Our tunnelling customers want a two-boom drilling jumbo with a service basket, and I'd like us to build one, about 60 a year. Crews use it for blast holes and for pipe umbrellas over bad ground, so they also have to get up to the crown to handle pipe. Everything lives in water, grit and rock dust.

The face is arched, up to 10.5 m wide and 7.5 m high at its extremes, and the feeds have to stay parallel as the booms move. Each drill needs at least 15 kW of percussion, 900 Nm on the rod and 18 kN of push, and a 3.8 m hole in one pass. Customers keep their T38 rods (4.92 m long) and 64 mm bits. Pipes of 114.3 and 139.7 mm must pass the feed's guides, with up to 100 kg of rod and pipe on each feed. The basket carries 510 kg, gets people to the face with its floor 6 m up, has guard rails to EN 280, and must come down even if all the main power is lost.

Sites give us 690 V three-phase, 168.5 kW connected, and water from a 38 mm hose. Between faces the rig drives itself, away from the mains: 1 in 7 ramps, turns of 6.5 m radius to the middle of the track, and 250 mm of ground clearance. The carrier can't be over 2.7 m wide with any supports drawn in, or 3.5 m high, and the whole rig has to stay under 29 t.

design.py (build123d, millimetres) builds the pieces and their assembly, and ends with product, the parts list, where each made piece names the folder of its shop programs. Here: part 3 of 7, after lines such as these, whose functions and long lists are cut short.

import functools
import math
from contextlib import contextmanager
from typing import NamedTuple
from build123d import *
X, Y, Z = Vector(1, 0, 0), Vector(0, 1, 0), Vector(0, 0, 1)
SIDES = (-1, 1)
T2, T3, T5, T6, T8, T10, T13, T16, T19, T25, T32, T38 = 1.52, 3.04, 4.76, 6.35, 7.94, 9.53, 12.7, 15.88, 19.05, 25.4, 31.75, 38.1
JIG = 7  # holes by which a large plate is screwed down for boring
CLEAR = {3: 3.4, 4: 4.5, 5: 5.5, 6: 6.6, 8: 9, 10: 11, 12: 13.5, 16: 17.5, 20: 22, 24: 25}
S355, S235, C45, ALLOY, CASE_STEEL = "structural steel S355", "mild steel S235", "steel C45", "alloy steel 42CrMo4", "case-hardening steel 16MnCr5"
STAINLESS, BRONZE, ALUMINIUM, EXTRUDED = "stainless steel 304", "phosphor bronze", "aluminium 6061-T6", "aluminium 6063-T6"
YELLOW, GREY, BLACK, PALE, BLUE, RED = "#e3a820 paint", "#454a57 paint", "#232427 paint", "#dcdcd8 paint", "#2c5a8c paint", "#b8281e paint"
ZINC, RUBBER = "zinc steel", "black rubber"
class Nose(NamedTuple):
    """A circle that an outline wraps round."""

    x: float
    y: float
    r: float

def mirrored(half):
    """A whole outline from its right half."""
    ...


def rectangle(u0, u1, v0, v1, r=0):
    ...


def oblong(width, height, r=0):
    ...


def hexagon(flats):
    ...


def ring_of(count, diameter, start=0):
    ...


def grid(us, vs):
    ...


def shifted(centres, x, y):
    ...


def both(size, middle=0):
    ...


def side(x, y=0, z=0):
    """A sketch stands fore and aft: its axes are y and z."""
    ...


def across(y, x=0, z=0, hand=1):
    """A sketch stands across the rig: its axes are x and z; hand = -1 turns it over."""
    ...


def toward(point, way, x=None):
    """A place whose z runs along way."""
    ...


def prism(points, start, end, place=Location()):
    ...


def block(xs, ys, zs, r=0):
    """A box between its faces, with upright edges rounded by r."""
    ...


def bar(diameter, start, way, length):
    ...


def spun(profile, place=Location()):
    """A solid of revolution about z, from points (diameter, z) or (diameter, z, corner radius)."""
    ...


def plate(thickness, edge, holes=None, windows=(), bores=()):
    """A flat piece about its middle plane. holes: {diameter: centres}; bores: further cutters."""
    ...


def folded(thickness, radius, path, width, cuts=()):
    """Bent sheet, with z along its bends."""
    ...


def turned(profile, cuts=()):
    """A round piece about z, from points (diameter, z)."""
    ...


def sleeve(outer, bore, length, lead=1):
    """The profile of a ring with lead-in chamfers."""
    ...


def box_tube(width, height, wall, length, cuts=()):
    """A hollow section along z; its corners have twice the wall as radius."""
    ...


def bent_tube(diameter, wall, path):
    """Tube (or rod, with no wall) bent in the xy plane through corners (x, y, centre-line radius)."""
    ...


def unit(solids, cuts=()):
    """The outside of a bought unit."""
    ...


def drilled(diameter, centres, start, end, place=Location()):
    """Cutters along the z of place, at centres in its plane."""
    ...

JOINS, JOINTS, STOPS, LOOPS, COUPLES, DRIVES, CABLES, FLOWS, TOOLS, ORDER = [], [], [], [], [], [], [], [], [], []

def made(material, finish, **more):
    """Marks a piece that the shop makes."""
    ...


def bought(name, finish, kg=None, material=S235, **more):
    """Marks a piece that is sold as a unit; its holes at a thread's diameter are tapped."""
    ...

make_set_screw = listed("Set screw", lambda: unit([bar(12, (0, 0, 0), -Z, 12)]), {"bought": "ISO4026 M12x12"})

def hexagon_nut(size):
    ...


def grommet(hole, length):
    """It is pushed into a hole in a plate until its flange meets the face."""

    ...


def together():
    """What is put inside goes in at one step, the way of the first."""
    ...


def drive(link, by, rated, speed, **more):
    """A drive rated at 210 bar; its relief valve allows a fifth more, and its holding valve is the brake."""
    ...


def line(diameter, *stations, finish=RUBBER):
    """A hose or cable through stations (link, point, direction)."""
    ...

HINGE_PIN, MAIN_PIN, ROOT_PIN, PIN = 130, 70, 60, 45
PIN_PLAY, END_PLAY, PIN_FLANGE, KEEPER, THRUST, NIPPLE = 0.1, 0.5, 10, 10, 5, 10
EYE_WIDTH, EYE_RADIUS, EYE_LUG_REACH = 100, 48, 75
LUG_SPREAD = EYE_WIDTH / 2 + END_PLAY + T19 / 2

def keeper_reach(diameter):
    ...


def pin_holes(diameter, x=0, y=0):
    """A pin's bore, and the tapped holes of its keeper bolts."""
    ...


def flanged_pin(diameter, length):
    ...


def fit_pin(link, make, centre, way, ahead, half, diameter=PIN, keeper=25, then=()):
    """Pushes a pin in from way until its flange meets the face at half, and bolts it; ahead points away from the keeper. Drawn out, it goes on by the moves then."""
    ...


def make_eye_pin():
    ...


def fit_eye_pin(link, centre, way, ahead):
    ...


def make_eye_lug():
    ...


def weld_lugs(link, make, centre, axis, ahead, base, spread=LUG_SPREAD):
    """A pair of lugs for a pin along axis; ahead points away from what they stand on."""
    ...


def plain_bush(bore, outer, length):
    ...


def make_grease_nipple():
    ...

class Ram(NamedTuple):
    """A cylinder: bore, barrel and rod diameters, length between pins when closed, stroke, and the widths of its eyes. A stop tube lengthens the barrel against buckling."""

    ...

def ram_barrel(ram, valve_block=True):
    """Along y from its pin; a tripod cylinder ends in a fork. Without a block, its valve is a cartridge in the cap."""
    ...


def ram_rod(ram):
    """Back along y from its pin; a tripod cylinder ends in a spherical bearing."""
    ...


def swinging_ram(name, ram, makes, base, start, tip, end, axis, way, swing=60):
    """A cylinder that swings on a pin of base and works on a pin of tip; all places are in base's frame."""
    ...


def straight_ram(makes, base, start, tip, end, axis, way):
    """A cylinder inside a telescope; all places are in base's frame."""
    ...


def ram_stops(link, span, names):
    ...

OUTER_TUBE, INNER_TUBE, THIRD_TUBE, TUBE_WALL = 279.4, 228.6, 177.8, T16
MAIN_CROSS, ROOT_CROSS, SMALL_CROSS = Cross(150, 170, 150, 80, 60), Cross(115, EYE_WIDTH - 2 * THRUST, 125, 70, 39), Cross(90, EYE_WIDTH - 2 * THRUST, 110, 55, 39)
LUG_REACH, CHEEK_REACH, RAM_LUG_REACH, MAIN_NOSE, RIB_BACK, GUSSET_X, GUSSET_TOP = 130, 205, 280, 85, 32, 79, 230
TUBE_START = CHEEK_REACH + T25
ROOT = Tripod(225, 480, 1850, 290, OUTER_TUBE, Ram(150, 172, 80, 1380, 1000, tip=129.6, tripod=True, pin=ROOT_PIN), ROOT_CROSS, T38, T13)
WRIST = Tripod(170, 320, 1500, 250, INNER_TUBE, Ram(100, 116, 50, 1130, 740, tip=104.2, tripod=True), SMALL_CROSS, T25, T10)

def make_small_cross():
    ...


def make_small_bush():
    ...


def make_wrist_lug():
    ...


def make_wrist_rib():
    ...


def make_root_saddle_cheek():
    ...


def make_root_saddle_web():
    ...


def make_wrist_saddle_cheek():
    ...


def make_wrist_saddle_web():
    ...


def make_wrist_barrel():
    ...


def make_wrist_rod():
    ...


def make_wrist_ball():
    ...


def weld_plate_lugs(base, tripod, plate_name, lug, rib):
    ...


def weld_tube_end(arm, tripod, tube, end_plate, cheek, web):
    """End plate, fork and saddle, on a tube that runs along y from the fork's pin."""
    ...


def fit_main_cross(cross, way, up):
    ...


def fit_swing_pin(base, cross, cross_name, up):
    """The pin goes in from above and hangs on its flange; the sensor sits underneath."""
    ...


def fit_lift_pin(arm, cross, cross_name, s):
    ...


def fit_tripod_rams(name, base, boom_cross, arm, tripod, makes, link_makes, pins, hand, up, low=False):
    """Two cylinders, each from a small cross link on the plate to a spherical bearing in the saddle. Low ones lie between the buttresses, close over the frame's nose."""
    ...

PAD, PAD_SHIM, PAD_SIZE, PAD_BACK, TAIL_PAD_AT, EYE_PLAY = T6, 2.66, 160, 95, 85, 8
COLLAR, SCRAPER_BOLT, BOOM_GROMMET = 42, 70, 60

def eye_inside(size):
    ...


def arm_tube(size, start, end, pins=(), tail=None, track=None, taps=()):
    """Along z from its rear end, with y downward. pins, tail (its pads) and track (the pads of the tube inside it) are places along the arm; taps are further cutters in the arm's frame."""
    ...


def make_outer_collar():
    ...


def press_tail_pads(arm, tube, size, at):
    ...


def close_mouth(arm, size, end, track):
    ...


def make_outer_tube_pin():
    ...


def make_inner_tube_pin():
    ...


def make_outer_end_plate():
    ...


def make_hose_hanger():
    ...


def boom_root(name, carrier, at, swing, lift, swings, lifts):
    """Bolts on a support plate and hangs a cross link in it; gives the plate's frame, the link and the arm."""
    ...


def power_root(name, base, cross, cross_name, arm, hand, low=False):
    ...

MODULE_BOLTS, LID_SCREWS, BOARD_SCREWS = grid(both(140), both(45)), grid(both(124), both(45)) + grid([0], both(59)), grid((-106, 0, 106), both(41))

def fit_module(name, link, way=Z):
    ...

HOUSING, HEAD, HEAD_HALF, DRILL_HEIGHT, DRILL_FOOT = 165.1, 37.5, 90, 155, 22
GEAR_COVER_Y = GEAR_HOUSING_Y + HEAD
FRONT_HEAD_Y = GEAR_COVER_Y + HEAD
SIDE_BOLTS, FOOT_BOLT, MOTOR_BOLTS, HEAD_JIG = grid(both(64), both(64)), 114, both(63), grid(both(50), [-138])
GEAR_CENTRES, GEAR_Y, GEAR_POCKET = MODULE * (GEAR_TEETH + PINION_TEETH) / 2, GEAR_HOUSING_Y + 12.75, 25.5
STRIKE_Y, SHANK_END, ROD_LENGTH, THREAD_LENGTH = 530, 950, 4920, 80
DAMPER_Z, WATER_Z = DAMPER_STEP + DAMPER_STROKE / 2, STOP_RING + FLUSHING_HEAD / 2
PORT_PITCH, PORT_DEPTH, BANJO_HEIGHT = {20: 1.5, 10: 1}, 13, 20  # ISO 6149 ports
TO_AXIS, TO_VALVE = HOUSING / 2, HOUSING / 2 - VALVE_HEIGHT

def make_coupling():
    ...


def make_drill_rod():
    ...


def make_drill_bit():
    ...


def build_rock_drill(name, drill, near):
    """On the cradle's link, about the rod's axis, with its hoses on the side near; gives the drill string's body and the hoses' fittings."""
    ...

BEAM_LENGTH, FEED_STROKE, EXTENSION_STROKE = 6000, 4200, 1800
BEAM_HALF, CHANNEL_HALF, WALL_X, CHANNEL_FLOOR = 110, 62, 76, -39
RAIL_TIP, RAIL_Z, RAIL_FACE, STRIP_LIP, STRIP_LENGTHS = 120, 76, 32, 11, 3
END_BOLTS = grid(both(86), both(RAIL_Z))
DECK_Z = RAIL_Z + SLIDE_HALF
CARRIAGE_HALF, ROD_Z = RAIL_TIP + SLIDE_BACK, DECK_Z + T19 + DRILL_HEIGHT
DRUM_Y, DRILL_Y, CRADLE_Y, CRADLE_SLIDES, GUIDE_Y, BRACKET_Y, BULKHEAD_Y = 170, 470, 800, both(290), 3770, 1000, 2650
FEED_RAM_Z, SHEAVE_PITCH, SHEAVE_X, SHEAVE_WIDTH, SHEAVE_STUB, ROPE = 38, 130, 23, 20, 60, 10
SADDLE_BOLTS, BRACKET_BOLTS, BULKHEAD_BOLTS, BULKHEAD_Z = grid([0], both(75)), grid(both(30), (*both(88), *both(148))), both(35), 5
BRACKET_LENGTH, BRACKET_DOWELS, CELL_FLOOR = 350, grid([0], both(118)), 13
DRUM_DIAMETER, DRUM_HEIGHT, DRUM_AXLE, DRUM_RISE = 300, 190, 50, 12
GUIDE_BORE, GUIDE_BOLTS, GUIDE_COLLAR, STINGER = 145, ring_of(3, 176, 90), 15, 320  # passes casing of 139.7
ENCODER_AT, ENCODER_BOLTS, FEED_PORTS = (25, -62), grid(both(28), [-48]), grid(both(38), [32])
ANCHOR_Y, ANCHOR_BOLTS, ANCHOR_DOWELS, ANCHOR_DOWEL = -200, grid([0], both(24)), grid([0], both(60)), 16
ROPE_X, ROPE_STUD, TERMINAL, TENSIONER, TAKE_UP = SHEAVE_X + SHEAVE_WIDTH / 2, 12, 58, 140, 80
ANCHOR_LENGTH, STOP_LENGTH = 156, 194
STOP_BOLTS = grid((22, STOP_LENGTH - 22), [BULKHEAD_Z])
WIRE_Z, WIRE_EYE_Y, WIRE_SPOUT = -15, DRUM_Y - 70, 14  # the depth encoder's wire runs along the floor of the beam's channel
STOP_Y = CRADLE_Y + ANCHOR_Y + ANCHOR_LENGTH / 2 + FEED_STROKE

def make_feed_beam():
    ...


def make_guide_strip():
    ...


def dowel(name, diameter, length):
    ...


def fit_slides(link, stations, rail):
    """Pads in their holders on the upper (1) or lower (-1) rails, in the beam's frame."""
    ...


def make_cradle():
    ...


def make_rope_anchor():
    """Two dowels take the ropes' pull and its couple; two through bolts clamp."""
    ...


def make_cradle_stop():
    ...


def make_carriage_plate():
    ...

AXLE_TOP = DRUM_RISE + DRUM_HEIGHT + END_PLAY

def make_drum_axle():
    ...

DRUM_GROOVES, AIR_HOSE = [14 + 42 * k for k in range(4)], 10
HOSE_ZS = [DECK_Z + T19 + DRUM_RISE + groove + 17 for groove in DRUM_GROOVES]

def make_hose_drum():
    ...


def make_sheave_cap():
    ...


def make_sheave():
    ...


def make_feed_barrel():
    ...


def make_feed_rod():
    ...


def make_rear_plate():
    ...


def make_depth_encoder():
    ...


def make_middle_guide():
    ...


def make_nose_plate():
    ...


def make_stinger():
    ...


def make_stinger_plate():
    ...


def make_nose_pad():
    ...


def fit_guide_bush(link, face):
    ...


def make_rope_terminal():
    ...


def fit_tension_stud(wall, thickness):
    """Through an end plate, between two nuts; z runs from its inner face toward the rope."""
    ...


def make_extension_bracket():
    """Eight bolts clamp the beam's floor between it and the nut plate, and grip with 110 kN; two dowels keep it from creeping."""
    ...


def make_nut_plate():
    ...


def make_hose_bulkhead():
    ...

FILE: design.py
def build_feed(name, feed, hand):
    """The whole feed, in the frame of its beam's rear end."""
    cradle = feed.sliding(name + " drill feed", Location(), Y, (0, FEED_STROKE))
    carriage = feed.sliding(name + " carriage", Location(), Y, (0, FEED_STROKE / 2))
    drum = carriage.hinged(name + " drum", Pos(0, DRUM_Y, DECK_Z + T19 + DRUM_RISE), Z)
    beam, under = feed.put(make_feed_beam, toward((0, 0, 0), Y, -X)), feed.at(toward((0, BRACKET_Y, -BEAM_HALF - T19), -Z))
    nuts = feed.put(make_nut_plate, Pos(0, BRACKET_Y, CELL_FLOOR - BEAM_HALF + T19 / 2), [-Y * (BRACKET_Y + BRACKET_LENGTH)])
    with feed.aside(name + " extension bracket", -Z):
        bracket = feed.put(make_extension_bracket, Pos(0, BRACKET_Y, -BEAM_HALF - T19 / 2))
        weld_lugs(feed, make_eye_lug, (0, BRACKET_Y, -BEAM_HALF - T19 - EYE_LUG_REACH), X, -Z, bracket)
    under.bolts(16, 50, Location(), BRACKET_BOLTS)
    for x, y in BRACKET_DOWELS:
        under.put(dowel("Anchor dowel", ANCHOR_DOWEL, 40), Pos(x, y, -T19 - CELL_FLOOR / 2 - 20), press=[bracket, beam, nuts])
    for k in reversed(range(STRIP_LENGTHS)):
        with together():
            for s, z in grid(SIDES, both(RAIL_Z)):
                feed.put(make_guide_strip, across(BEAM_LENGTH * (k + 0.5) / STRIP_LENGTHS, s * RAIL_TIP, z, s), -Y)
    with feed.aside(name + " feed cylinder"):
        with together():
            ram = feed.put(make_feed_rod, Pos(0, 0, FEED_RAM_Z)), carriage.put(make_feed_barrel, Pos(0, 0, FEED_RAM_Z))
        for s, y, which in ((1, DRUM_Y, "rear"), (-1, GUIDE_Y, "front")):
            place = toward((s * SHEAVE_X, y, FEED_RAM_Z), X * s)
            carriage.hinged(f"{name} {which} sheave", place, Z).put(make_sheave)
            carriage.at(place).put(make_sheave_cap, Pos(0, 0, SHEAVE_WIDTH + END_PLAY + T5 / 2))
            carriage.bolts(8, 16, place * Pos(0, 0, SHEAVE_WIDTH + END_PLAY + T5), [(0, 0)])
    stop = feed.put(make_cradle_stop, side(CHANNEL_HALF - T16 / 2, STOP_Y))
    feed.bolts(12, 30, side(WALL_X, STOP_Y), STOP_BOLTS)
    top, bottom, anchor_y = FEED_RAM_Z + SHEAVE_PITCH / 2, FEED_RAM_Z - SHEAVE_PITCH / 2, CRADLE_Y + ANCHOR_Y
    with feed.aside(name + " rear plate", -Y):
        feed.put(make_rear_plate, across(-T19 / 2))
        fit_tension_stud(feed.at(toward((-ROPE_X, 0, bottom), Y)), T19)
    feed.bolts(16, 50, across(-T19), END_BOLTS)
    feed.bolts(20, 50, across(-T19), [(0, FEED_RAM_Z)])
    feed.put(make_depth_encoder, across(-T19, *ENCODER_AT), -Y)
    feed.bolts(8, 16, across(-T19 - 6, *ENCODER_AT), ENCODER_BOLTS)
    with feed.aside(name + " drum carriage"):
        carriage.put(make_drum_axle, Pos(0, DRUM_Y, DECK_Z + T19), weld=carriage.put(make_carriage_plate, Pos(0, DRUM_Y, DECK_Z + T19 / 2)))
    with feed.aside(name + " guide carriage"):
        carriage.put(make_middle_guide, across(GUIDE_Y, 0, ROD_Z), weld=carriage.put(make_carriage_plate, Pos(0, GUIDE_Y, DECK_Z + T19 / 2)))
    carriage.bolts(16, 40, Pos(0, 0, DECK_Z + T19), [(u, y + v) for u, v in SADDLE_BOLTS for y in (DRUM_Y, GUIDE_Y)])
    fit_guide_bush(carriage, GUIDE_Y + T25 / 2)
    drum.put(make_hose_drum)
    axle_top = Pos(0, DRUM_Y, DECK_Z + T19 + AXLE_TOP)
    carriage.put(make_sheave_cap, axle_top * Pos(0, 0, T5 / 2))
    carriage.bolts(8, 25, axle_top * Pos(0, 0, T5), [(0, 0)])
    fit_slides(carriage, (DRUM_Y, GUIDE_Y), 1)
    with feed.aside(name + " cradle"):
        deck = cradle.put(make_cradle, Pos(0, CRADLE_Y, DECK_Z + T19 / 2))
        anchor = cradle.put(make_rope_anchor, Pos(0, anchor_y, DECK_Z - T25 / 2), -Z)
        for x, y in shifted(ANCHOR_DOWELS, 0, anchor_y):
            cradle.put(dowel("Anchor dowel", ANCHOR_DOWEL, 40), Pos(x, y, DECK_Z + T19 - 40), press=[deck, anchor])
        cradle.bolts(16, 65, toward((0, anchor_y, DECK_Z - T25), -Z, -X), ANCHOR_BOLTS)
        for x, y in shifted(ANCHOR_BOLTS, 0, anchor_y):
            cradle.put(hexagon_nut(16), Pos(x, y, DECK_Z + T19))
        for s in SIDES:
            cradle.put(make_rope_terminal, toward((s * ROPE_X, anchor_y - s * ANCHOR_LENGTH / 2, DECK_Z - T25 / 2), -Y * s), -Y * s)
    fit_slides(cradle, [CRADLE_Y + y for y in CRADLE_SLIDES], 1)
    drill = cradle.at(Pos(0, DRILL_Y, ROD_Z))
    with feed.aside(name + " rock drill"):
        string, ends = build_rock_drill(name, drill, -X * hand)
    drill.bolts(16, 40, Pos(0, 0, DRILL_FOOT - DRILL_HEIGHT), grid(both(FOOT_BOLT), (HEAD / 2, GEAR_COVER_Y + HEAD / 2)))
    with feed.aside(name + " nose", Y):
        nose = feed.put(make_nose_plate, across(BEAM_LENGTH + T25 / 2))
        stinger = feed.put(make_stinger, toward((0, BEAM_LENGTH + T25, 60), Y), Y, weld=nose)
        feed.put(make_stinger_plate, across(BEAM_LENGTH + T25 + STINGER + T19 / 2, 0, 60), Y, weld=stinger)
        fit_tension_stud(feed.at(toward((ROPE_X, BEAM_LENGTH, bottom), -Y)), T25)
    feed.bolts(16, 50, toward(Y * (BEAM_LENGTH + T25), Y), END_BOLTS, then=[-Z * 300])
    fit_guide_bush(feed, BEAM_LENGTH + T25)
    feed.put(make_nose_pad, toward((0, BEAM_LENGTH + T25 + STINGER + T19, 60), Y), Y)
    string.put(make_coupling, toward(Y * SHANK_END, Y), [Y * 200, Z * 200])
    string.put(make_drill_rod, toward(Y * SHANK_END, Y), Y)
    bit = string.put(make_drill_bit, toward(Y * (SHANK_END + ROD_LENGTH), Y), Y)
    FLOWS.append({"of": "water", "bar": 15, "in": drill.point((0, FRONT_HEAD_Y + WATER_Z, TO_AXIS - PORT_DEPTH - 5)), "out": drill.point(Y * (SHANK_END + ROD_LENGTH + 50)), "bore": 8})
    feed.put(make_hose_bulkhead, across(BULKHEAD_Y, hand * WALL_X, 0, hand), X * hand)
    feed.bolts(10, 20, toward((hand * (WALL_X + T6), BULKHEAD_Y, BULKHEAD_Z), X * hand, Y), grid(BULKHEAD_BOLTS, [0]))

    # Two 10 mm ropes over the sheaves double the barrel's travel at the cradle, and halve its 43 kN; nuts outside the end plates set the tension.
    for s, fixed, y in ((-1, TENSIONER, GUIDE_Y), (1, BEAM_LENGTH - TENSIONER, DRUM_Y)):
        x, out = s * ROPE_X, -Y * s
        crest = (carriage, (x, y - s * SHEAVE_PITCH / 2, FEED_RAM_Z), Z)
        line(ROPE, (feed, (x, fixed, bottom), out), (carriage, (x, y, bottom), out), crest, finish="steel")
        line(ROPE, crest, (carriage, (x, y, top), -out), (cradle, (x, anchor_y - s * (ANCHOR_LENGTH / 2 + TERMINAL), top), -out), finish="steel")

    # The encoder's wire is hooked to the barrel, and so pays out half the hole's depth.
    line(1.5, (feed, (0, -T19 - 10, WIRE_Z), Y), (carriage, (0, WIRE_EYE_Y - 13, WIRE_Z), Y), finish="steel")

    # Eight hoses over the drum: the motor's two, pressure, drain, oiled air, damper, water and return.
    inward, passing = X * hand, lambda y, z: (drill, (-hand * 135, y, z), Y)
    hoses = [(16, HOSE_ZS[0] + 8.5 * s, [(drill, (-hand * 49, -60 + 22 * s, -GEAR_CENTRES), inward + Y * 0.3)]) for s in SIDES]
    hoses += [(30, HOSE_ZS[1], [passing(120, -70), (drill, ends["pressure"] - Z * 16, Z + Y * 0.3)]), (8, HOSE_ZS[2] - 12.5, [passing(-40, -20), (drill, ends["rear leak"] - Y * 16, Y)]),
              (AIR_HOSE, HOSE_ZS[2] - 8, [passing(40, 62), passing(280, 138), (drill, ends["air"] - inward * 16, inward)]),
              (8, HOSE_ZS[2] - 4, [passing(40, 24), passing(280, 100), (drill, ends["damper"] - inward * 16, inward)]),
              (16, HOSE_ZS[2] + 8.5, [passing(40, 40), passing(280, 120), passing(500, 110), (drill, ends["water"] - inward * 16, inward)]),
              (30, HOSE_ZS[3], [passing(-60, 90), (drill, ends["return"] - inward * 16, inward)])]
    for diameter, z, tail in hoses:
        wrap = DRUM_DIAMETER / 2 - 25 + diameter / 2 + (10 if diameter == AIR_HOSE else 2)
        line(diameter, (feed, (hand * (WALL_X + 150), BULKHEAD_Y, z), -inward), (feed, (hand * 190, BULKHEAD_Y - 110, z), -Y), (carriage, (hand * 185, DRUM_Y + 500, z), -Y), (carriage, (hand * wrap, DRUM_Y, z), -Y),
             (carriage, (0, DRUM_Y - wrap, z), -inward), (carriage, (-hand * wrap, DRUM_Y, z), Y), *tail)
    COUPLES.append({"follows": carriage.name, "drive": cradle.name, "ratio": 0.5, "cable": True})
    ram_stops(carriage, (0, FEED_STROKE / 2), ram)
    STOPS.append({"joint": cradle.name, "at": FEED_STROKE, "between": [anchor, stop]})
    drive(cradle, ram, 21000, 500)
    TOOLS.append({"on": bit, "at": string.point(Y * (SHANK_END + ROD_LENGTH + 60)), "payload_kg": 100})


# ---------------------------------------------------------------- Drill boom


class Pose(NamedTuple):

    swing: float
    lift: float
    telescope: float
    tilt: float
    turn: float
    roll: float
    extension: float


BOOM_X, BOOM_Y, BOOM_Z = 780, 4000, 2050
POSES = {"left": Pose(5, 21, 300, 1, -2, 50, 500), "right": Pose(-23, 8, 400, -1, 0, -32, 500)}
SWINGS, LIFTS, TELESCOPE_STROKE = (-45, 45), (-30, 70), 1600
BOOM_LENGTH, MOUTH_Y, INNER_START = 4500, 3030, 380
TELESCOPE_PINS, INNER_PADS = (320, 3360), INNER_START + TAIL_PAD_AT  # at full stroke the pads are 870 apart
TELESCOPE_RAM = Ram(125, 145, 90, TELESCOPE_PINS[1] - TELESCOPE_PINS[0], TELESCOPE_STROKE, eye_inside(OUTER_TUBE), eye_inside(INNER_TUBE), stop_tube=True)  # pulls 124 kN, pushes 258 kN, and its hollow rod buckles at 490 kN
BLOCK_Y, BLOCK_BOLTS, MODULE_Y = 1350, grid(both(130), both(55)), 2380
ROLL_Z, ACTUATOR_FLANGE, ACTUATOR_LENGTH, ACTUATOR_BOLTS = 170, 400, 490, ring_of(8, 352, 22.5)
ACTUATOR_BODY, ACTUATOR_RIM, ROLL_VALVE = 290, 25, 195
CASING_BACK, CASING_FRONT, CASING_HALF, SLEEVE_HALF = 230, 880, 70, 100
DUMP_Y = LUG_REACH + T32 + ACTUATOR_LENGTH + CASING_BACK
FEED_OFFSET, TRUNNION, TRUNNION_COLLAR, CAP_BOLTS = 480, 110, 139, ring_of(3, 56)
TRUNNION_FILLET, TRUNNION_SEAT, TRUNNION_SLEEVE, TRUNNION_BUSH, SLEEVE_LEAD = 8, TRUNNION + 10, 150, 80, 3  # the sleeve's chamfers and its set-back bushes clear the fillet
CASING_RIB_HEIGHT, CASING_RIB_SPREAD = 140, 45
YOKE_LENGTH, STRAP_LENGTH = 520, 760
DUMP_X, DUMP_ARM = 240, 148
DUMP_RAM = Ram(110, 127, 50, 650, 310)  # pulls 158 kN
HOLDER_WIDTH, HOLDER_HEIGHT, HOLDER_YS, HOLDER_BEVEL, HOLDER_SLIDES, HOLDER_PIN = 228.6, 177.8, (-650, 1350), 35, (-550, 1250), 450
BEAM_Z, BEAM_BACK = HOLDER_HEIGHT / 2 + T19 + DECK_Z, 4500
EXTENSION_Z = BEAM_Z - BEAM_HALF - T19 - EYE_LUG_REACH
EXTENSION_RAM = Ram(80, 95, 63, BEAM_BACK + HOLDER_PIN - BRACKET_Y - EXTENSION_STROKE, EXTENSION_STROKE, tip=206, stop_tube=True)  # pulls 40 kN, pushes 105 kN, buckles at 140 kN
INCLINOMETER_Y, INCLINOMETER_SCREWS = 850, grid(both(45), [0])


@made(S355, YELLOW)
def make_outer_tube():
    taps = [cut for s in SIDES for cut in drilled(12, BLOCK_BOLTS, -TUBE_WALL - 1, 1, toward((s * OUTER_TUBE / 2, BLOCK_Y, 0), X * s, Y))]
    taps += drilled(5, MODULE_BOLTS, -TUBE_WALL - 1, 1, toward((0, MODULE_Y, OUTER_TUBE / 2), Z, Y))
    return arm_tube(OUTER_TUBE, TUBE_START, MOUTH_Y, TELESCOPE_PINS[:1], track=INNER_PADS, taps=taps)


@made(S355, YELLOW)
def make_inner_tube():
    return arm_tube(INNER_TUBE, INNER_START, BOOM_LENGTH - TUBE_START, TELESCOPE_PINS[1:], INNER_PADS)


@made(S355, YELLOW)
def make_inner_end_plate():
    return plate(T25, oblong(INNER_TUBE + 24, INNER_TUBE + 24, 24), {32: [(0, 0)]})


@bought(TELESCOPE_RAM.title("telescope") + " and length sensor", BLACK, 115)
def make_telescope_barrel():
    return ram_barrel(TELESCOPE_RAM, valve_block=False)


@bought(TELESCOPE_RAM.title("telescope") + " and length sensor", "chrome", 94)
def make_telescope_rod():
    return ram_rod(TELESCOPE_RAM)


@bought("boom valve block, 6 sections, 24 V coils", YELLOW, 28)
def make_boom_valve():
    coils = [bar(38, (x, -45, 70), -Y, 55) for x in range(-90, 91, 45)]
    return unit([block(both(150), both(72), (0, 14), 12), block(both(112), both(60), (0, 125), 10), *coils], drilled(CLEAR[12], BLOCK_BOLTS, -1, 15))


@made(S355, YELLOW)
def make_head_plate():
    edge = mirrored([(160, -145, 20), (250, 110, 60), (250, 420, 15)])
    return plate(T32, edge, {20: [(u, v + ROLL_Z) for u, v in ACTUATOR_BOLTS]})


ACTUATOR = "helical rotary actuator 360 degrees, 20 kNm at 210 bar, with holding valve and angle sensor"


@bought(ACTUATOR, YELLOW, 165)
def make_roll_actuator():
    barrel = spun([(0, 0), (ACTUATOR_FLANGE, 0), (ACTUATOR_FLANGE, ACTUATOR_RIM), (ACTUATOR_BODY, ACTUATOR_RIM), (ACTUATOR_BODY, 140), (ACTUATOR_BODY + 10, 145), (ACTUATOR_BODY + 10, 330), (ACTUATOR_BODY, 335),
                   (ACTUATOR_BODY, ACTUATOR_LENGTH - ACTUATOR_RIM - 1), (150.2, ACTUATOR_LENGTH - ACTUATOR_RIM - 1), (150.2, 130), (190.2, 130), (190.2, 60), (0, 60)])
    return unit([barrel, block(both(30), (-ROLL_VALVE, -110), (170, 300))], drilled(CLEAR[20], ACTUATOR_BOLTS, -1, ACTUATOR_RIM + 1))


@bought(ACTUATOR, GREY, 85)
def make_roll_shaft():
    profile = [(0, 60.1), (190, 60.1), (190, 129.9), (150, 129.9), (150, ACTUATOR_LENGTH - ACTUATOR_RIM), (ACTUATOR_FLANGE, ACTUATOR_LENGTH - ACTUATOR_RIM), (ACTUATOR_FLANGE, ACTUATOR_LENGTH), (0, ACTUATOR_LENGTH)]
    return turned(profile, drilled(CLEAR[20], ACTUATOR_BOLTS, ACTUATOR_LENGTH - ACTUATOR_RIM - 1, ACTUATOR_LENGTH + 1))


@made(S355, YELLOW)
def make_casing_flange():
    return plate(T25, ACTUATOR_FLANGE, {20: ACTUATOR_BOLTS})


@made(S355, YELLOW)
def make_casing_side():
    return plate(T19, rectangle(T25 - CASING_BACK, CASING_FRONT, -95, 95), {TRUNNION_SLEEVE + 0.4: [(0, 0)]}, [rectangle(250, 700, -30, 30, 29)])


@made(S355, YELLOW)
def make_casing_web():
    return plate(T10, rectangle(-CASING_HALF, CASING_HALF, T25 - CASING_BACK, CASING_FRONT))


@made(S355, YELLOW)
def make_casing_front():
    return plate(T25, [(-100, -105, 15), (140, -220, 30), (325, -220, 15), (325, -70, 30), (100, 105, 30), (-100, 105, 15)])


@made(S355, YELLOW)
def make_casing_rib():
    """A pair stands on the casing's front, from the box out to the dump cylinder's lugs, and takes that cylinder's force edgewise."""
    return plate(T19, [(-75, 0), (315, 0), (315, 25, 10), (150, CASING_RIB_HEIGHT, 60), (40, CASING_RIB_HEIGHT, 60), (-75, 25, 10)])


@made(S355, YELLOW)
def make_trunnion_sleeve():
    return turned(sleeve(TRUNNION_SLEEVE, TRUNNION_SEAT, 2 * SLEEVE_HALF, SLEEVE_LEAD))


@bought(f"plain bronze bush ISO 4379 {TRUNNION} x {TRUNNION_SEAT} x {TRUNNION_BUSH}", "bronze", material=BRONZE)
def make_trunnion_bush():
    return plain_bush(TRUNNION, TRUNNION_SEAT, TRUNNION_BUSH)


@made(ALLOY, YELLOW)
def make_trunnion():
    end, journal, root = SLEEVE_HALF + END_PLAY, TRUNNION - PIN_PLAY, FEED_OFFSET - HOLDER_WIDTH / 2
    greaseway = [bar(11, -Z * end, Z, end + 8), bar(7, -Y * TRUNNION, Y, 2 * TRUNNION)]
    return turned([(0, -end), (journal - 4, -end), (journal, 2 - end), (journal, end, TRUNNION_FILLET), (TRUNNION_COLLAR, end), (TRUNNION_COLLAR, root - 12), (TRUNNION_COLLAR - 24, root), (0, root)], [*drilled(16, CAP_BOLTS, -end, 40 - end), *greaseway])


@made(S355, YELLOW)
def make_trunnion_plate():
    """The trunnion passes through it and is welded from both faces; two straps lead the dump cylinder's 23 kNm edgewise into the holder's top and bottom."""
    return plate(T32, oblong(YOKE_LENGTH, HOLDER_HEIGHT), {TRUNNION_COLLAR + 0.4: [(0, 0)]})


@made(S355, YELLOW)
def make_trunnion_strap():
    near, far = -HOLDER_WIDTH / 2 - T32 - 8, HOLDER_WIDTH / 2 - 2 * T10
    return plate(T19, mirrored([(YOKE_LENGTH / 2 + 10, near), (STRAP_LENGTH / 2, -far, 30), (STRAP_LENGTH / 2, 30 - far, 20), (YOKE_LENGTH / 2 - 60, far, 30)]))


@made(S355, ZINC)
def make_trunnion_cap():
    return plate(T16, 136, {CLEAR[16]: CAP_BOLTS, NIPPLE: [(0, 0)]})


@made(S355, YELLOW)
def make_dump_lever():
    reach = DUMP_ARM * math.sqrt(2)
    return plate(T19, [Nose(-reach, 0, 98), Nose(0, 0, EYE_RADIUS)], pin_holes(PIN) | {TRUNNION_COLLAR + 0.4: [(-reach, 0)]})


@bought(DUMP_RAM.title("dump") + " and length sensor", YELLOW, 24)
def make_dump_barrel():
    return ram_barrel(DUMP_RAM)


@bought(DUMP_RAM.title("dump") + " and length sensor", "chrome", 13)
def make_dump_rod():
    return ram_rod(DUMP_RAM)


@made(S355, YELLOW)
def make_feed_holder():
    rear, front = HOLDER_YS
    lean = math.tan(math.radians(HOLDER_BEVEL)) * HOLDER_HEIGHT
    waste = [prism([(y - way * lean, -HOLDER_HEIGHT), (y + way * lean, HOLDER_HEIGHT), (y + way * 400, HOLDER_HEIGHT), (y + way * 400, -HOLDER_HEIGHT)], -200, 200, side(0)) for y, way in ((rear, -1), (front, 1))]
    holes = [cut for d, centres in pin_holes(PIN, HOLDER_PIN, EXTENSION_Z).items() for cut in drilled(d, centres, -200, 200, side(0))] + drilled(6, INCLINOMETER_SCREWS, -200, 200, side(0, INCLINOMETER_Y))
    return box_tube(HOLDER_WIDTH, HOLDER_HEIGHT, T10, front - rear + 200, [cut.moved(Rot(90, 0, 0) * Pos(0, 100 - rear, 0)) for cut in waste + holes])


@bought(EXTENSION_RAM.title("feed extension") + " and length sensor", BLACK, 38)
def make_extension_barrel():
    return ram_barrel(EXTENSION_RAM, valve_block=False)


@bought(EXTENSION_RAM.title("feed extension") + " and length sensor", "chrome", 58)
def make_extension_rod():
    return ram_rod(EXTENSION_RAM)


@bought("two-axis inclinometer, 24 V, IP67", BLACK, 0.6)
def make_inclinometer():
    return unit([block(both(56), both(30), (0, 6), 8), block(both(34), both(28), (0, 40), 8)], drilled(CLEAR[6], INCLINOMETER_SCREWS, -1, 7))

def build_wrist(name, inner, pose, hand):
    """The root's joint turned end for end, the roll-over and the feed holder; gives the head and the holder."""
    tilt, turn = pose.lift - pose.tilt, pose.turn - pose.swing
    end = inner.at(Pos(0, BOOM_LENGTH, 0) * Rot(180, 0, 0))
    cross = end.hinged(name + " feed tilt", Rot(-tilt, 0, 0), X, (tilt - LIFTS[1], tilt - LIFTS[0])).at(Pos(0, -MAIN_CROSS.offset, 0))
    base = cross.hinged(name + " feed swing", Rot(0, 0, -turn), -Z, (SWINGS[0] - turn, SWINGS[1] - turn))
    head = base.at(Rot(180, 0, 0))
    cross_name = fit_main_cross(cross, -Y, -Z)
    fit_lift_pin(end, cross, cross_name, hand)
    with head.aside(name + " head", Y):
        weld_plate_lugs(base, WRIST, head.put(make_head_plate, across(LUG_REACH + T32 / 2)), make_wrist_lug, make_wrist_rib)
    fit_swing_pin(base, cross, cross_name, -Z)
    first, second = fit_tripod_rams(name + " wrist", base, cross, end, WRIST, (make_wrist_barrel, make_wrist_rod, make_wrist_ball), (make_small_cross, make_small_bush),
                                    (make_eye_pin, make_eye_pin, make_outer_tube_pin), hand, -Z)
    # As at the root, both cylinders work both axes, and each axis names one of them
    drive(cross, first, 52000, 8, **{"with": base.name})
    drive(base, second, 28000, 8, **{"with": cross.name})

    casing = head.hinged(name + " roll-over", Pos(0, DUMP_Y, ROLL_Z) * Rot(0, pose.roll, 0), Y, (-180 - pose.roll, 180 - pose.roll))
    flange = toward((0, LUG_REACH + T32, ROLL_Z), Y, -X)
    with together():
        actuator = head.put(make_roll_actuator, flange, Y), casing.put(make_roll_shaft, toward(-Y * (CASING_BACK + ACTUATOR_LENGTH), Y))
    head.bolts(20, 50, flange * Pos(0, 0, ACTUATOR_RIM), ACTUATOR_BOLTS, spread=150)
    drive(casing, actuator, 20000, 15)
    anchor = Vector(hand * DUMP_X, CASING_FRONT - EYE_LUG_REACH, -DUMP_ARM)
    with casing.aside(name + " casing", Y):
        disc = casing.put(make_casing_flange, across(T25 / 2 - CASING_BACK))
        walls = [casing.put(make_casing_side, side(s * (CASING_HALF + T19 / 2)), Y, weld=disc) for s in SIDES]
        tube = casing.put(make_trunnion_sleeve, side(-SLEEVE_HALF), X, weld=walls)
        webs = [casing.put(make_casing_web, Pos(0, 0, s * 80), Z * s, weld=walls) for s in SIDES]
        front = casing.put(make_casing_front, across(CASING_FRONT + T25 / 2, hand=hand), Y, weld=walls + webs)
        weld_lugs(casing, make_eye_lug, anchor, X, -Y, front)
        outward = Vector(anchor.X, 0, anchor.Z).normalized()
        for offset in both(CASING_RIB_SPREAD):
            casing.put(make_casing_rib, toward(Y * (CASING_FRONT + T25), outward.cross(Y), outward) * Pos(0, 0, offset), Y, weld=front)
        for s in SIDES:
            casing.put(make_trunnion_bush, toward(X * s * (SLEEVE_HALF - TRUNNION_FILLET - TRUNNION_BUSH), X * s), X * s, press=tube)
    casing.bolts(20, 50, across(-CASING_BACK - ACTUATOR_RIM), ACTUATOR_BOLTS, spread=150)

    arm = casing.hinged(name + " feed dump", Location(), X, (0, 90))
    holder, crank, lever_way = arm.at(Pos(hand * FEED_OFFSET, 0, 0)), Vector(hand * DUMP_X, -DUMP_ARM, -DUMP_ARM), (-Y - Z).normalized()
    with arm.aside(name + " feed holder", X * hand):
        root = holder.put(make_trunnion_plate, side(-hand * (HOLDER_WIDTH + T32) / 2))
        trunnion = arm.put(make_trunnion, toward((0, 0, 0), X * hand), -X * hand, weld=root)
        box = holder.put(make_feed_holder, toward(Y * (HOLDER_YS[0] - 100), Y), X * hand)
        for s in SIDES:
            holder.put(make_trunnion_strap, toward(Z * s * (HOLDER_HEIGHT + T19) / 2, Z, -Y * hand), Z * s, weld=[root, box])
        for s in (hand, -hand):
            arm.put(make_dump_lever, toward(crank + X * s * LUG_SPREAD, X, lever_way), -X * hand, weld=trunnion)
        for y in HOLDER_SLIDES:
            holder.put(make_carriage_plate, Pos(0, y, (HOLDER_HEIGHT + T19) / 2), weld=box)
    cap = toward(-X * hand * (SLEEVE_HALF + END_PLAY), X * hand)
    arm.put(make_trunnion_cap, cap * Pos(0, 0, -T16 / 2), -X * hand)
    arm.bolts(16, 50, cap * Pos(0, 0, -T16) * Rot(180, 0, 0), CAP_BOLTS)
    arm.put(make_grease_nipple, cap * Pos(0, 0, -T16) * Rot(180, 0, 0), -X * hand)
    ram = swinging_ram(name + " dump", DUMP_RAM, (make_dump_barrel, make_dump_rod), casing, anchor, arm, crank, -X, -Z)
    fit_eye_pin(casing, anchor, -X * hand, -Y)
    fit_eye_pin(arm, crank, -X * hand, lever_way)
    drive(arm, ram, 23000, 10)
    gauge = toward((hand * HOLDER_WIDTH / 2, INCLINOMETER_Y, 0), X * hand, Y)
    holder.at(gauge).put(make_inclinometer)
    holder.bolts(6, 20, gauge * Pos(0, 0, 6), INCLINOMETER_SCREWS)
    return head, holder


def build_drill_boom(name, carrier, hand):
    pose = POSES[name]
    base, cross, cross_name, outer = boom_root(name, carrier, (hand * BOOM_X, BOOM_Y, BOOM_Z), pose.swing, pose.lift, SWINGS, LIFTS)
    span = (-pose.telescope, TELESCOPE_STROKE - pose.telescope)
    inner = outer.sliding(name + " telescope", Pos(0, pose.telescope, 0), Y, span)
    with outer.aside(name + " boom", Y):
        tube = outer.put(make_outer_tube, toward(Y * TUBE_START, Y))
        outer.put(make_outer_collar, across(MOUTH_Y - T19 / 2), Y, weld=tube)
        end_plate = weld_tube_end(outer, ROOT, tube, make_outer_end_plate, make_root_saddle_cheek, make_root_saddle_web)
        for y in (750, 2450):
            outer.put(make_hose_hanger, across(y, hand * OUTER_TUBE / 2) * Rot(0, 0, -90 * hand), X * hand, weld=tube)
        with outer.aside(name + " inner boom", Y):
            tube = inner.put(make_inner_tube, toward(Y * INNER_START, Y))
            weld_tube_end(inner.at(Pos(0, BOOM_LENGTH, 0) * Rot(180, 0, 0)), WRIST, tube, make_inner_end_plate, make_wrist_saddle_cheek, make_wrist_saddle_web)
            inner.put(make_hose_hanger, across(BOOM_LENGTH - 450, 0, -INNER_TUBE / 2) * Rot(0, 0, 180), -Z, weld=tube)
            press_tail_pads(inner, tube, INNER_TUBE, INNER_PADS)
            ram = straight_ram((make_telescope_barrel, make_telescope_rod), outer, Y * TELESCOPE_PINS[0], inner, Y * (TELESCOPE_PINS[1] + pose.telescope), X, -Y)
            fit_pin(inner, make_inner_tube_pin, Y * TELESCOPE_PINS[1], X * hand, Y, INNER_TUBE / 2)
        fit_pin(outer, make_outer_tube_pin, Y * TELESCOPE_PINS[0], X * hand, Y, OUTER_TUBE / 2)
        close_mouth(outer, OUTER_TUBE, MOUTH_Y, INNER_PADS)
        outer.at(across(CHEEK_REACH)).put(grommet(BOOM_GROMMET, 25), press=end_plate)
        valve = toward((hand * OUTER_TUBE / 2, BLOCK_Y, 0), X * hand, Y * hand)
        outer.at(valve).put(make_boom_valve)
        outer.bolts(12, 30, valve * Pos(0, 0, 14), BLOCK_BOLTS)
        fit_module(name + " boom module", outer.at(toward((0, MODULE_Y, OUTER_TUBE / 2), Z, Y)))
    ram_stops(inner, span, ram)
    drive(inner, ram, 124000, 150)
    power_root(name, base, cross, cross_name, outer, hand)
    head, holder = build_wrist(name, inner, pose, hand)

    span = (-pose.extension, EXTENSION_STROKE - pose.extension)
    feed = holder.sliding(name + " feed extension", Pos(0, pose.extension - BEAM_BACK, BEAM_Z), Y, span)
    with feed.aside(name + " feed"):
        build_feed(name, feed, hand)
    fit_slides(holder.at(Pos(0, 0, BEAM_Z)), HOLDER_SLIDES, -1)
    eye = Vector(0, BRACKET_Y, EXTENSION_Z - BEAM_Z)
    ram = swinging_ram(name + " extension", EXTENSION_RAM, (make_extension_barrel, make_extension_rod), feed, eye, holder, eye + Y * (EXTENSION_RAM.closed + span[1]), X, [-Y * 1300, -Z * 300], 1)
    fit_eye_pin(feed, eye, X * hand, -Z)
    fit_pin(holder, make_inner_tube_pin, (0, HOLDER_PIN, EXTENSION_Z), X * hand, Y, HOLDER_WIDTH / 2, keeper=20)
    ram_stops(feed, span, ram)
    drive(feed, ram, 39000, 150)
    lay_boom_hoses(name, hand, base, outer, inner, head, holder, feed)


# ---------------------------------------------------------------- Service boom and basket

BASKET_ROOT_Z, BASKET_SWING, BASKET_LIFT, BASKET_SWINGS, BASKET_LIFTS = 1720, -13.5, 8.5, (-40, 40), (-20, 55)
STAGE_STROKE, STAGE_OUT = 2000, 1000
SERVICE_MOUTH, SECOND_YS, THIRD_YS = 3150, (245, 3330), (405, 3480)  # at full stroke the pads are 725 and 745 apart
LEVEL_Y = THIRD_YS[1] + T19 + 330
STAGE_PINS, THIRD_PINS, STAGE_LUG = (440, SECOND_YS[1] - 90), (345, THIRD_YS[1] - 85), 130
STAGE_Z = OUTER_TUBE / 2 + STAGE_LUG
STAGE_RAM = Ram(110, 127, 80, STAGE_PINS[1] - STAGE_PINS[0], STAGE_STROKE, stop_tube=True)  # both stages pull 94 kN and push 200 kN, and their hollow rods buckle at over 230 kN
THIRD_RAM = Ram(110, 127, 80, THIRD_PINS[1] - THIRD_PINS[0], STAGE_STROKE, eye_inside(INNER_TUBE), eye_inside(THIRD_TUBE), stop_tube=True)
SECOND_PADS, THIRD_PADS = (SECOND_YS[0] + TAIL_PAD_AT, 460), THIRD_YS[0] + TAIL_PAD_AT  # the second tube's side pads lie ahead of its pin
LEVEL_CRANK, LEVEL_ANCHOR = Vector(0, -248, 78), Vector(0, -200, 760)
TIP_SEAT, TIP_BUSH_LENGTH = 50, 20  # the seat is that of a bush ISO 3547
LEVEL_RAM = Ram(90, 106, 50, 590, 340, 139)
SPINE_SPREAD = LUG_SPREAD + T19 + END_PLAY
BASKET_HALF, BASKET_YS, FLOOR_Z, RAIL_HEIGHT, RAIL_TUBE = 440, (150, 1550), -90, 1115, 38.1  # guard rails to EN 280
CONTROL_AT, CONTROL_BOLTS, TILT_SENSOR_AT, HARNESS_Z = (250, 730), grid(both(125), both(150)), (0, 900), 650


@made(S355, YELLOW)
def make_service_tube():
    return arm_tube(OUTER_TUBE, TUBE_START, SERVICE_MOUTH, track=SECOND_PADS)


@made(S355, YELLOW)
def make_second_tube():
    return arm_tube(INNER_TUBE, *SECOND_YS, tail=SECOND_PADS, track=THIRD_PADS + STAGE_STROKE, taps=[bar(PIN, (-200, THIRD_PINS[0], 0), X, 400)])


@made(S355, YELLOW)
def make_third_tube():
    return arm_tube(THIRD_TUBE, *THIRD_YS, THIRD_PINS[1:], THIRD_PADS)


@made(ALLOY, ZINC)
def make_third_tube_pin():
    return flanged_pin(PIN, 177)


@made(ALLOY, ZINC)
def make_plain_pin():
    shank = PIN - PIN_PLAY
    return turned([(0, -114), (shank - 4, -114), (shank, -112), (shank, 112), (shank - 4, 114), (0, 114)])


@made(S355, YELLOW)
def make_stage_tip_lug():
    """A pair stands at each end of the first stage's cylinder."""
    return plate(T19, [(-STAGE_LUG, -50), Nose(0, 0, EYE_RADIUS), (-STAGE_LUG, 88)], pin_holes(PIN))


@bought(STAGE_RAM.title("first stage") + " and length sensor", BLACK, 64)
def make_stage_barrel():
    return ram_barrel(STAGE_RAM)


@bought(STAGE_RAM.title("first stage") + " and length sensor", "chrome", 69)
def make_stage_rod():
    return ram_rod(STAGE_RAM)


@bought(THIRD_RAM.title("rod-fed second stage") + " and length sensor", BLACK, 68)
def make_third_barrel():
    return unit([ram_barrel(THIRD_RAM, valve_block=False)], [bar(12, (0, 0, 0), -Y, 60)])


@bought(THIRD_RAM.title("rod-fed second stage") + " and length sensor", "chrome", 76)
def make_third_rod():
    return ram_rod(THIRD_RAM)


@bought(LEVEL_RAM.title("levelling") + " and length sensor", BLACK, 19)
def make_level_barrel():
    return ram_barrel(LEVEL_RAM, valve_block=False)


@bought(LEVEL_RAM.title("levelling") + " and length sensor", "chrome", 12)
def make_level_rod():
    return ram_rod(LEVEL_RAM)


@made(S355, YELLOW)
def make_tip_plate():
    return plate(T19, oblong(THIRD_TUBE + 20, THIRD_TUBE + 20, 20), {BOOM_GROMMET: [(0, 0)]})


@made(S355, YELLOW)
def make_tip_cheek():
    back, (_, y, z) = THIRD_YS[1] + T19 - LEVEL_Y, LEVEL_CRANK
    return plate(T19, [(back, -95), Nose(0, 0, 60), Nose(y, z, 52), (back, 95)], {PIN: [(y, z)], TIP_SEAT: [(0, 0)], KEEPER: [(y + keeper_reach(PIN), z)], JIG: grid([back + 45], both(55))})


@bought(f"wrapped bronze bush ISO 3547 {PIN} x {TIP_SEAT} x {TIP_BUSH_LENGTH}", "bronze", material=BRONZE)
def make_tip_bush():
    return plain_bush(PIN, TIP_SEAT, TIP_BUSH_LENGTH)


@made(S355, YELLOW)
def make_basket_spine():
    _, y, z = LEVEL_ANCHOR
    under = FLOOR_Z - T10
    bearer = [(BASKET_YS[0] - 90, under - 110, 60), (BASKET_YS[1] - 100, under - 35), (BASKET_YS[1] - 100, under), (BASKET_YS[0], under)]
    edge = [*bearer, (BASKET_YS[0], z + 90), Nose(y, z, 55), (10, z - 200, 80), Nose(0, 0, 70)]
    return plate(T19, edge, {PIN: [(0, 0), (y, z)], KEEPER: [(keeper_reach(PIN), 0), (y + keeper_reach(PIN), z)]})


@made(S355, YELLOW)
def make_basket_back():
    top = FLOOR_Z + RAIL_HEIGHT
    edge = [(-110, FLOOR_Z), (110, FLOOR_Z), (110, top - 470, 20), (BASKET_HALF - 25, top - 470, 10), (BASKET_HALF - 25, top, 10), (-110, top, 10)]
    return plate(T13, edge, {8: shifted(CONTROL_BOLTS, *CONTROL_AT), 6: shifted(INCLINOMETER_SCREWS, *TILT_SENSOR_AT)})


@made(S355, YELLOW)
def make_basket_floor():
    return plate(T10, rectangle(-BASKET_HALF, BASKET_HALF, *BASKET_YS, 30), {22: grid((-280, 0, 280), range(400, 1401, 250))})


POST_X, BAY = BASKET_HALF - 25, 672
POST_YS = [BASKET_YS[0] + T13 + RAIL_TUBE / 2 + k * BAY for k in range(3)]
SIDE_RAIL = [(POST_YS[0], 0), (POST_YS[0], RAIL_HEIGHT - RAIL_TUBE / 2, 90), (POST_YS[2], RAIL_HEIGHT - RAIL_TUBE / 2, 90), (POST_YS[2], 0)]
KICK_PLATE, KNEE_RAIL, END_KNEE_RAIL, END_RAIL_IN, COPE = 150, 620, 580, 105, 5
GATE_SLEEVE, GATE_HEIGHT, GATE_LIFT = 47.625, 70, 290  # a drop bar that falls shut


@made(S235, YELLOW)
def make_basket_hoop():
    return bent_tube(RAIL_TUBE, 3, SIDE_RAIL)


def rail_tube(diameter, length):
    return turned(rectangle(diameter - 6, diameter, 0, length))


def rail_bar(span):
    """It lies along z between two round tubes whose axes are span apart, and is coped to both."""
    end = RAIL_TUBE / 2 - COPE
    return box_tube(RAIL_TUBE, RAIL_TUBE, 3, span - 2 * end, [bar(RAIL_TUBE, (0, -RAIL_TUBE, z - end), Y, 2 * RAIL_TUBE) for z in (0, span)])


@made(S235, YELLOW)
def make_basket_post():
    return rail_tube(RAIL_TUBE, RAIL_HEIGHT - RAIL_TUBE)


@made(S235, YELLOW)
def make_basket_stay():
    return rail_tube(RAIL_TUBE, END_KNEE_RAIL - RAIL_TUBE / 2)


@made(S235, YELLOW)
def make_basket_side_bar():
    return rail_bar(BAY)


@made(S235, YELLOW)
def make_basket_end_bar():
    return rail_bar(2 * POST_X)


@made(S235, YELLOW)
def make_gate_bar():
    """It is lifted to get in, and drops back by its weight."""
    return box_tube(RAIL_TUBE, RAIL_TUBE, 3, BAY - GATE_SLEEVE)


@made(S235, YELLOW)
def make_gate_sleeve():
    return rail_tube(GATE_SLEEVE, GATE_HEIGHT)


@made(S355, YELLOW)
def make_harness_eye():
    return plate(T13, [(-35, -45), Nose(0, 0, 28), (-35, 45)], {28: [(0, 0)]})


@made(S235, YELLOW)
def make_basket_kick_plate():
    inner = POST_X - RAIL_TUBE / 2
    return folded(T5, 8, [(-120, POST_YS[0] + RAIL_TUBE / 2), (-inner, POST_YS[0] + RAIL_TUBE / 2), (-inner, POST_YS[2] - RAIL_TUBE / 2), (0, POST_YS[2] - RAIL_TUBE / 2)][::-1], KICK_PLATE)


@bought("basket control box with joysticks, stop button and emergency lowering, CAN, 24 V", YELLOW, 14)
def make_basket_control():
    sticks = [spun([(0, 0), (30, 0), (14, 25), (14, 60), (28, 70), (28, 90), (0, 95)], toward((x, 129, 150), Y)) for x in (-70, 0, 70)]
    return unit([block(both(140), both(165), (0, 5), 10), block(both(135), both(130), (0, 200), 15), *sticks], drilled(CLEAR[8], CONTROL_BOLTS, -1, 6))


def weld_basket_side(deck, s, floor):
    """A hoop with its post and knee rails; the left one has the gate. Gives the hoop."""
    knee = lambda k: toward((s * POST_X, POST_YS[k] + RAIL_TUBE / 2 - COPE, KNEE_RAIL), Y, X)
    with deck.aside(f"basket side {'AB'[s > 0]}", X * s):
        hoop = deck.put(make_basket_hoop, side(s * POST_X), weld=floor)
        post = deck.put(make_basket_post, Pos(s * POST_X, POST_YS[1], 0), X * s, weld=[floor, hoop])
        if s < 0:
            seat = Pos(s * POST_X, POST_YS[0], KNEE_RAIL + RAIL_TUBE / 2)
            stop = deck.put(make_gate_sleeve, seat * Pos(0, BAY + (GATE_SLEEVE - 6 - RAIL_TUBE) / 2 - 0.05, GATE_HEIGHT + GATE_LIFT), [-Z * RAIL_HEIGHT], weld=post)
            gate = deck.sliding("basket gate", seat, Z, (0, GATE_LIFT), holds_by="hand")
            with gate.aside("basket gate", [-Z * RAIL_HEIGHT]):
                rail = gate.put(make_gate_bar, toward((0, GATE_SLEEVE / 2, GATE_HEIGHT / 2), Y))
                sleeves = [gate.put(make_gate_sleeve, Pos(0, y, 0), weld=rail) for y in (0, BAY)]
        bars = [deck.put(make_basket_side_bar, knee(k), [-Z * RAIL_HEIGHT], weld=[hoop, post]) for k in range(s < 0, 2)]
    if s < 0:
        STOPS.extend({"joint": gate.name, "at": at, "between": [sleeves[1], other]} for at, other in ((0, bars[0]), (GATE_LIFT, stop)))
    return hoop


def build_basket(basket):
    deck = basket.at(Pos(0, 0, FLOOR_Z))
    floor = deck.put(make_basket_floor, Pos(0, 0, -T10 / 2))
    back = basket.put(make_basket_back, across(BASKET_YS[0] + T13 / 2), weld=floor)
    for s in SIDES:
        basket.put(make_basket_spine, side(s * SPINE_SPREAD), -Y, weld=[back, floor])
        basket.put(make_harness_eye, side(s * SPINE_SPREAD, BASKET_YS[0] + T13 + 35, HARNESS_Z), Y, weld=back)
        deck.put(make_basket_kick_plate, Pos(0, 0, KICK_PLATE / 2) * Rot(0, 90 + 90 * s, 0), weld=floor)
    left, top = weld_basket_side(deck, -1, floor), RAIL_HEIGHT - RAIL_TUBE / 2
    places = (POST_YS[0], END_KNEE_RAIL, 0), (POST_YS[2], END_KNEE_RAIL, 0), (POST_YS[0] + END_RAIL_IN, top, 90), (POST_YS[2] - END_RAIL_IN, top, 90)
    bars = [deck.put(make_basket_end_bar, side(RAIL_TUBE / 2 - COPE - POST_X, y, z) * Rot(0, 0, turn), [X * 3 * POST_X], weld=left) for y, z, turn in places]
    right = weld_basket_side(deck, 1, floor)
    JOINS.extend([[back, bars[0], "weld"], *([right, other, "weld"] for other in (back, *bars))])
    for x in (*both(185), *both(315)):
        deck.put(make_basket_stay, Pos(x, POST_YS[0], 0), -Y, weld=[floor, bars[0]])
    for make, (x, z), foot, size, length, bolts in ((make_basket_control, CONTROL_AT, 5, 8, 16, CONTROL_BOLTS), (make_inclinometer, TILT_SENSOR_AT, 6, 6, 20, INCLINOMETER_SCREWS)):
        inside = basket.at(across(BASKET_YS[0] + T13, x, z, -1))
        inside.put(make)
        inside.bolts(size, length, Pos(0, 0, foot), bolts)
    TOOLS.append({"on": floor, "at": deck.point(Y * POST_YS[1]), "payload_kg": 510})


def build_service_boom(carrier):
    base, cross, cross_name, outer = boom_root("basket", carrier, (0, BOOM_Y, BASKET_ROOT_Z), BASKET_SWING, BASKET_LIFT, BASKET_SWINGS, BASKET_LIFTS)
    span = (-STAGE_OUT, STAGE_STROKE - STAGE_OUT)
    second = outer.sliding("basket first stage", Pos(0, STAGE_OUT, 0), Y, span)
    third = second.sliding("basket second stage", Pos(0, STAGE_OUT, 0), Y, span)
    tip = third.at(Pos(0, LEVEL_Y, 0))
    basket = tip.hinged("basket levelling", Rot(-BASKET_LIFT, 0, 0), X, (BASKET_LIFT - BASKET_LIFTS[1], BASKET_LIFT - BASKET_LIFTS[0]))
    foot, fall = Vector(0, STAGE_PINS[0], STAGE_Z), (OUTER_TUBE - INNER_TUBE) / 2
    head = foot + Vector(0, math.sqrt(STAGE_RAM.closed**2 - fall**2), -fall)
    with outer.aside("service boom", Y):
        tube = outer.put(make_service_tube, toward(Y * TUBE_START, Y))
        outer.put(make_outer_collar, across(SERVICE_MOUTH - T19 / 2), Y, weld=tube)
        weld_tube_end(outer, ROOT, tube, make_outer_end_plate, make_root_saddle_cheek, make_root_saddle_web)
        weld_lugs(outer, make_stage_tip_lug, foot, X, Z, tube)
        outer.put(make_hose_hanger, across(2500, OUTER_TUBE / 2) * Rot(0, 0, -90), X, weld=tube)
        with outer.aside("second stage", Y):
            tube = second.put(make_second_tube, toward(Y * SECOND_YS[0], Y))
            weld_lugs(second, make_stage_tip_lug, head, -X, Z, tube)
            press_tail_pads(second, tube, INNER_TUBE, SECOND_PADS)
            with outer.aside("third stage", Y):
                tube = third.put(make_third_tube, toward(Y * THIRD_YS[0], Y))
                end = third.put(make_tip_plate, across(THIRD_YS[1] + T19 / 2), Y, weld=tube)
                cheeks = [tip.put(make_tip_cheek, side(s * LUG_SPREAD), Y, weld=end) for s in SIDES]
                for s, cheek in zip(SIDES, cheeks):
                    tip.put(make_tip_bush, toward(X * s * (LUG_SPREAD + T19 / 2 - TIP_BUSH_LENGTH), X * s), X * s, press=cheek)
                third.at(across(THIRD_YS[1] + T19, hand=-1)).put(grommet(BOOM_GROMMET, 25), press=end)
                press_tail_pads(third, tube, THIRD_TUBE, THIRD_PADS)
                inside = straight_ram((make_third_barrel, make_third_rod), second, Y * THIRD_PINS[0], third, Y * (THIRD_PINS[1] + STAGE_OUT), X, -Y)
                fit_pin(third, make_third_tube_pin, Y * THIRD_PINS[1], X, Y, THIRD_TUBE / 2)
            second.put(make_plain_pin, side(0, THIRD_PINS[0]), X)
            second.put(make_set_screw, across(THIRD_PINS[0] - (PIN - PIN_PLAY) / 2 - 12), -Y)
            close_mouth(second, INNER_TUBE, SECOND_YS[1], THIRD_PADS + STAGE_STROKE)
        close_mouth(outer, OUTER_TUBE, SERVICE_MOUTH, SECOND_PADS)
        outside = swinging_ram("first stage", STAGE_RAM, (make_stage_barrel, make_stage_rod), outer, foot, second, head + Y * STAGE_OUT, -X, Z, 1)
        fit_eye_pin(outer, foot, X, Z)
        fit_eye_pin(second, head, X, Z)
    power_root("basket", base, cross, cross_name, outer, 1, low=True)
    with basket.aside("basket", Y):
        build_basket(basket)
    fit_pin(basket, make_third_tube_pin, (0, 0, 0), X, -Y, SPINE_SPREAD + T19 / 2)
    crank = (Rot(BASKET_LIFT, 0, 0) * Pos(LEVEL_CRANK)).position
    ram = swinging_ram("levelling", LEVEL_RAM, (make_level_barrel, make_level_rod), basket, LEVEL_ANCHOR, tip, crank, X, Z)
    fit_pin(basket, make_third_tube_pin, LEVEL_ANCHOR, X, -Y, SPINE_SPREAD + T19 / 2)
    fit_eye_pin(tip, LEVEL_CRANK, X, -Y)
    for link, pair in ((second, outside), (third, inside)):
        ram_stops(link, span, pair)
        drive(link, pair, 94000, 150)
    drive(basket, ram, 19000, 10)  # the basket's inclinometer commands it, faster than the boom lifts
    lay_basket_hoses(base, outer, second, third, basket)


# ---------------------------------------------------------------- Axles, wheels and jacks

WHEELBASE, TRACK, TYRE_DIAMETER, TYRE_WIDTH, RIM = 4200, 2030, 1370, 370, 610  # 14.00 R24
AXLE_Z, AXLE_HALF, HUB_X, ROCKING = TYRE_DIAMETER / 2, 110, 900, 8
AXLE_BOLTS, WHEEL_BOLTS, TRUNNION_Y, SUPPORT_HEIGHT = grid((-500, 500), both(165)), ring_of(10, 365), 320, 175
JACK_Z, JACK_BOLTS, JACK_BACK, JACK_RISE, JACK_REACH = 650, grid(both(95), both(120)), 95, 300, 250
AXLE_RATIO, AXLE_PAD, HALF_SHAFT, SPLINE, PINION_END = 22, 35, 60, 46, TRUNNION_Y + 50
AXLE = f"planetary drive axle {AXLE_RATIO}:1 with differential and spring-applied wet brakes"


def pinion_profile(play):
    start, collar = HALF_SHAFT / 2 + 1 - play, 140 + 2 * play
    return [(0, start), (collar, start), (collar, 120 + play), (100 + 2 * play, 120 + play), (100 + 2 * play, PINION_END + play), (0, PINION_END + play)]


@bought(AXLE, "steel", 22)
def make_axle_pinion():
    return turned(pinion_profile(0), [prism(hexagon(SPLINE + 0.1), PINION_END - 70, PINION_END + 1)])


@bought(AXLE, GREY, 1000)
def make_axle_housing():
    drums = [spun([(0, 640), (260, 640), (420, 720), (420, HUB_X - 41), (0, HUB_X - 41)], toward((0, 0, 0), X * s)) for s in SIDES]
    bowl = spun([(0, -200), (300, -200), (450, -90), (450, 90), (300, 200), (0, 200)], side(0))
    pads = [block((s * 380, s * 560), both(205), (AXLE_HALF - AXLE_PAD, AXLE_HALF), 20) for s in SIDES]
    rooms = [spun([(0, 730), (240.2, 730), (240.2, 790), (180.2, 790), (180.2, HUB_X), (0, HUB_X)], toward((0, 0, 0), X * s)) for s in SIDES]
    return unit([prism(oblong(2 * AXLE_HALF, 2 * AXLE_HALF, 20), -660, 660, side(0)), bowl, *drums, *pads, bar(200, -Y * (TRUNNION_Y - 50), Y, 2 * TRUNNION_Y - 100), bar(159.8, -Y * (TRUNNION_Y + 50), Y, 2 * TRUNNION_Y + 100)],
                [*rooms, bar(HALF_SHAFT + 2, -X * HUB_X, X, 2 * HUB_X), spun(pinion_profile(0.1), toward((0, 0, 0), Y)), *drilled(CLEAR[24], AXLE_BOLTS, 60, 120)])


@bought(AXLE, YELLOW, 135)
def make_axle_hub():
    profile = [(0, 1), (HALF_SHAFT, 1), (HALF_SHAFT, 730.1), (240, 730.1), (240, 789.9), (180, 789.9), (180, HUB_X - 40), (430, HUB_X - 40), (430, HUB_X), (310, HUB_X), (310, 1090), (260, 1130), (0, 1130)]
    return turned(profile, drilled(20, WHEEL_BOLTS, HUB_X - 41, HUB_X + 1))


@bought("axle trunnion support, plain bearing, 160 bore", GREY, 32)
def make_axle_support():
    edge = mirrored([(70, -125, 60), (130, -50, 60), (130, SUPPORT_HEIGHT - 35), (205, SUPPORT_HEIGHT - 35), (205, SUPPORT_HEIGHT)])
    return unit([prism(edge, -49.5, 49.5, across(0))], [bar(160, -Y * 60, Y, 120), *drilled(CLEAR[24], grid(both(170), [0]), 130, 180)])


WHEEL = "wheel with tyre 14.00 R24 on rim 10.00-24"


@bought(WHEEL, YELLOW, 100)
def make_wheel_rim():
    wide, disc = TYRE_WIDTH / 2 - 35, HUB_X - TRACK / 2
    profile = [(312, disc), (RIM - 24, disc), (RIM - 24, -wide - 14), (RIM + 80, -wide - 14), (RIM + 80, -wide), (RIM, -wide), (RIM, wide), (RIM + 80, wide), (RIM + 80, wide + 14), (RIM - 24, wide + 14), (RIM - 24, disc + 16), (312, disc + 16)]
    return turned(profile, drilled(CLEAR[20], WHEEL_BOLTS, disc - 1, disc + 17))


@bought(WHEEL, "#3a3b3c rubber", 230, "rubber NR")
def make_tyre():
    half, bead = TYRE_WIDTH / 2, TYRE_WIDTH / 2 - 35
    body = spun([(RIM, -bead), (RIM + 84, -bead), (900, -half, 150), (TYRE_DIAMETER, -half, 55), (TYRE_DIAMETER, half, 55), (900, half, 150), (RIM + 84, bead), (RIM, bead)])
    groove = block((TYRE_DIAMETER / 2 - 26, TYRE_DIAMETER), both(20), (30, half + 10))
    return unit([body], [groove.moved(Rot(0, 0, 10 * k + 5) * Rot(180 * (k % 2), 0, 0)) for k in range(36)])


JACK_BORE = 110
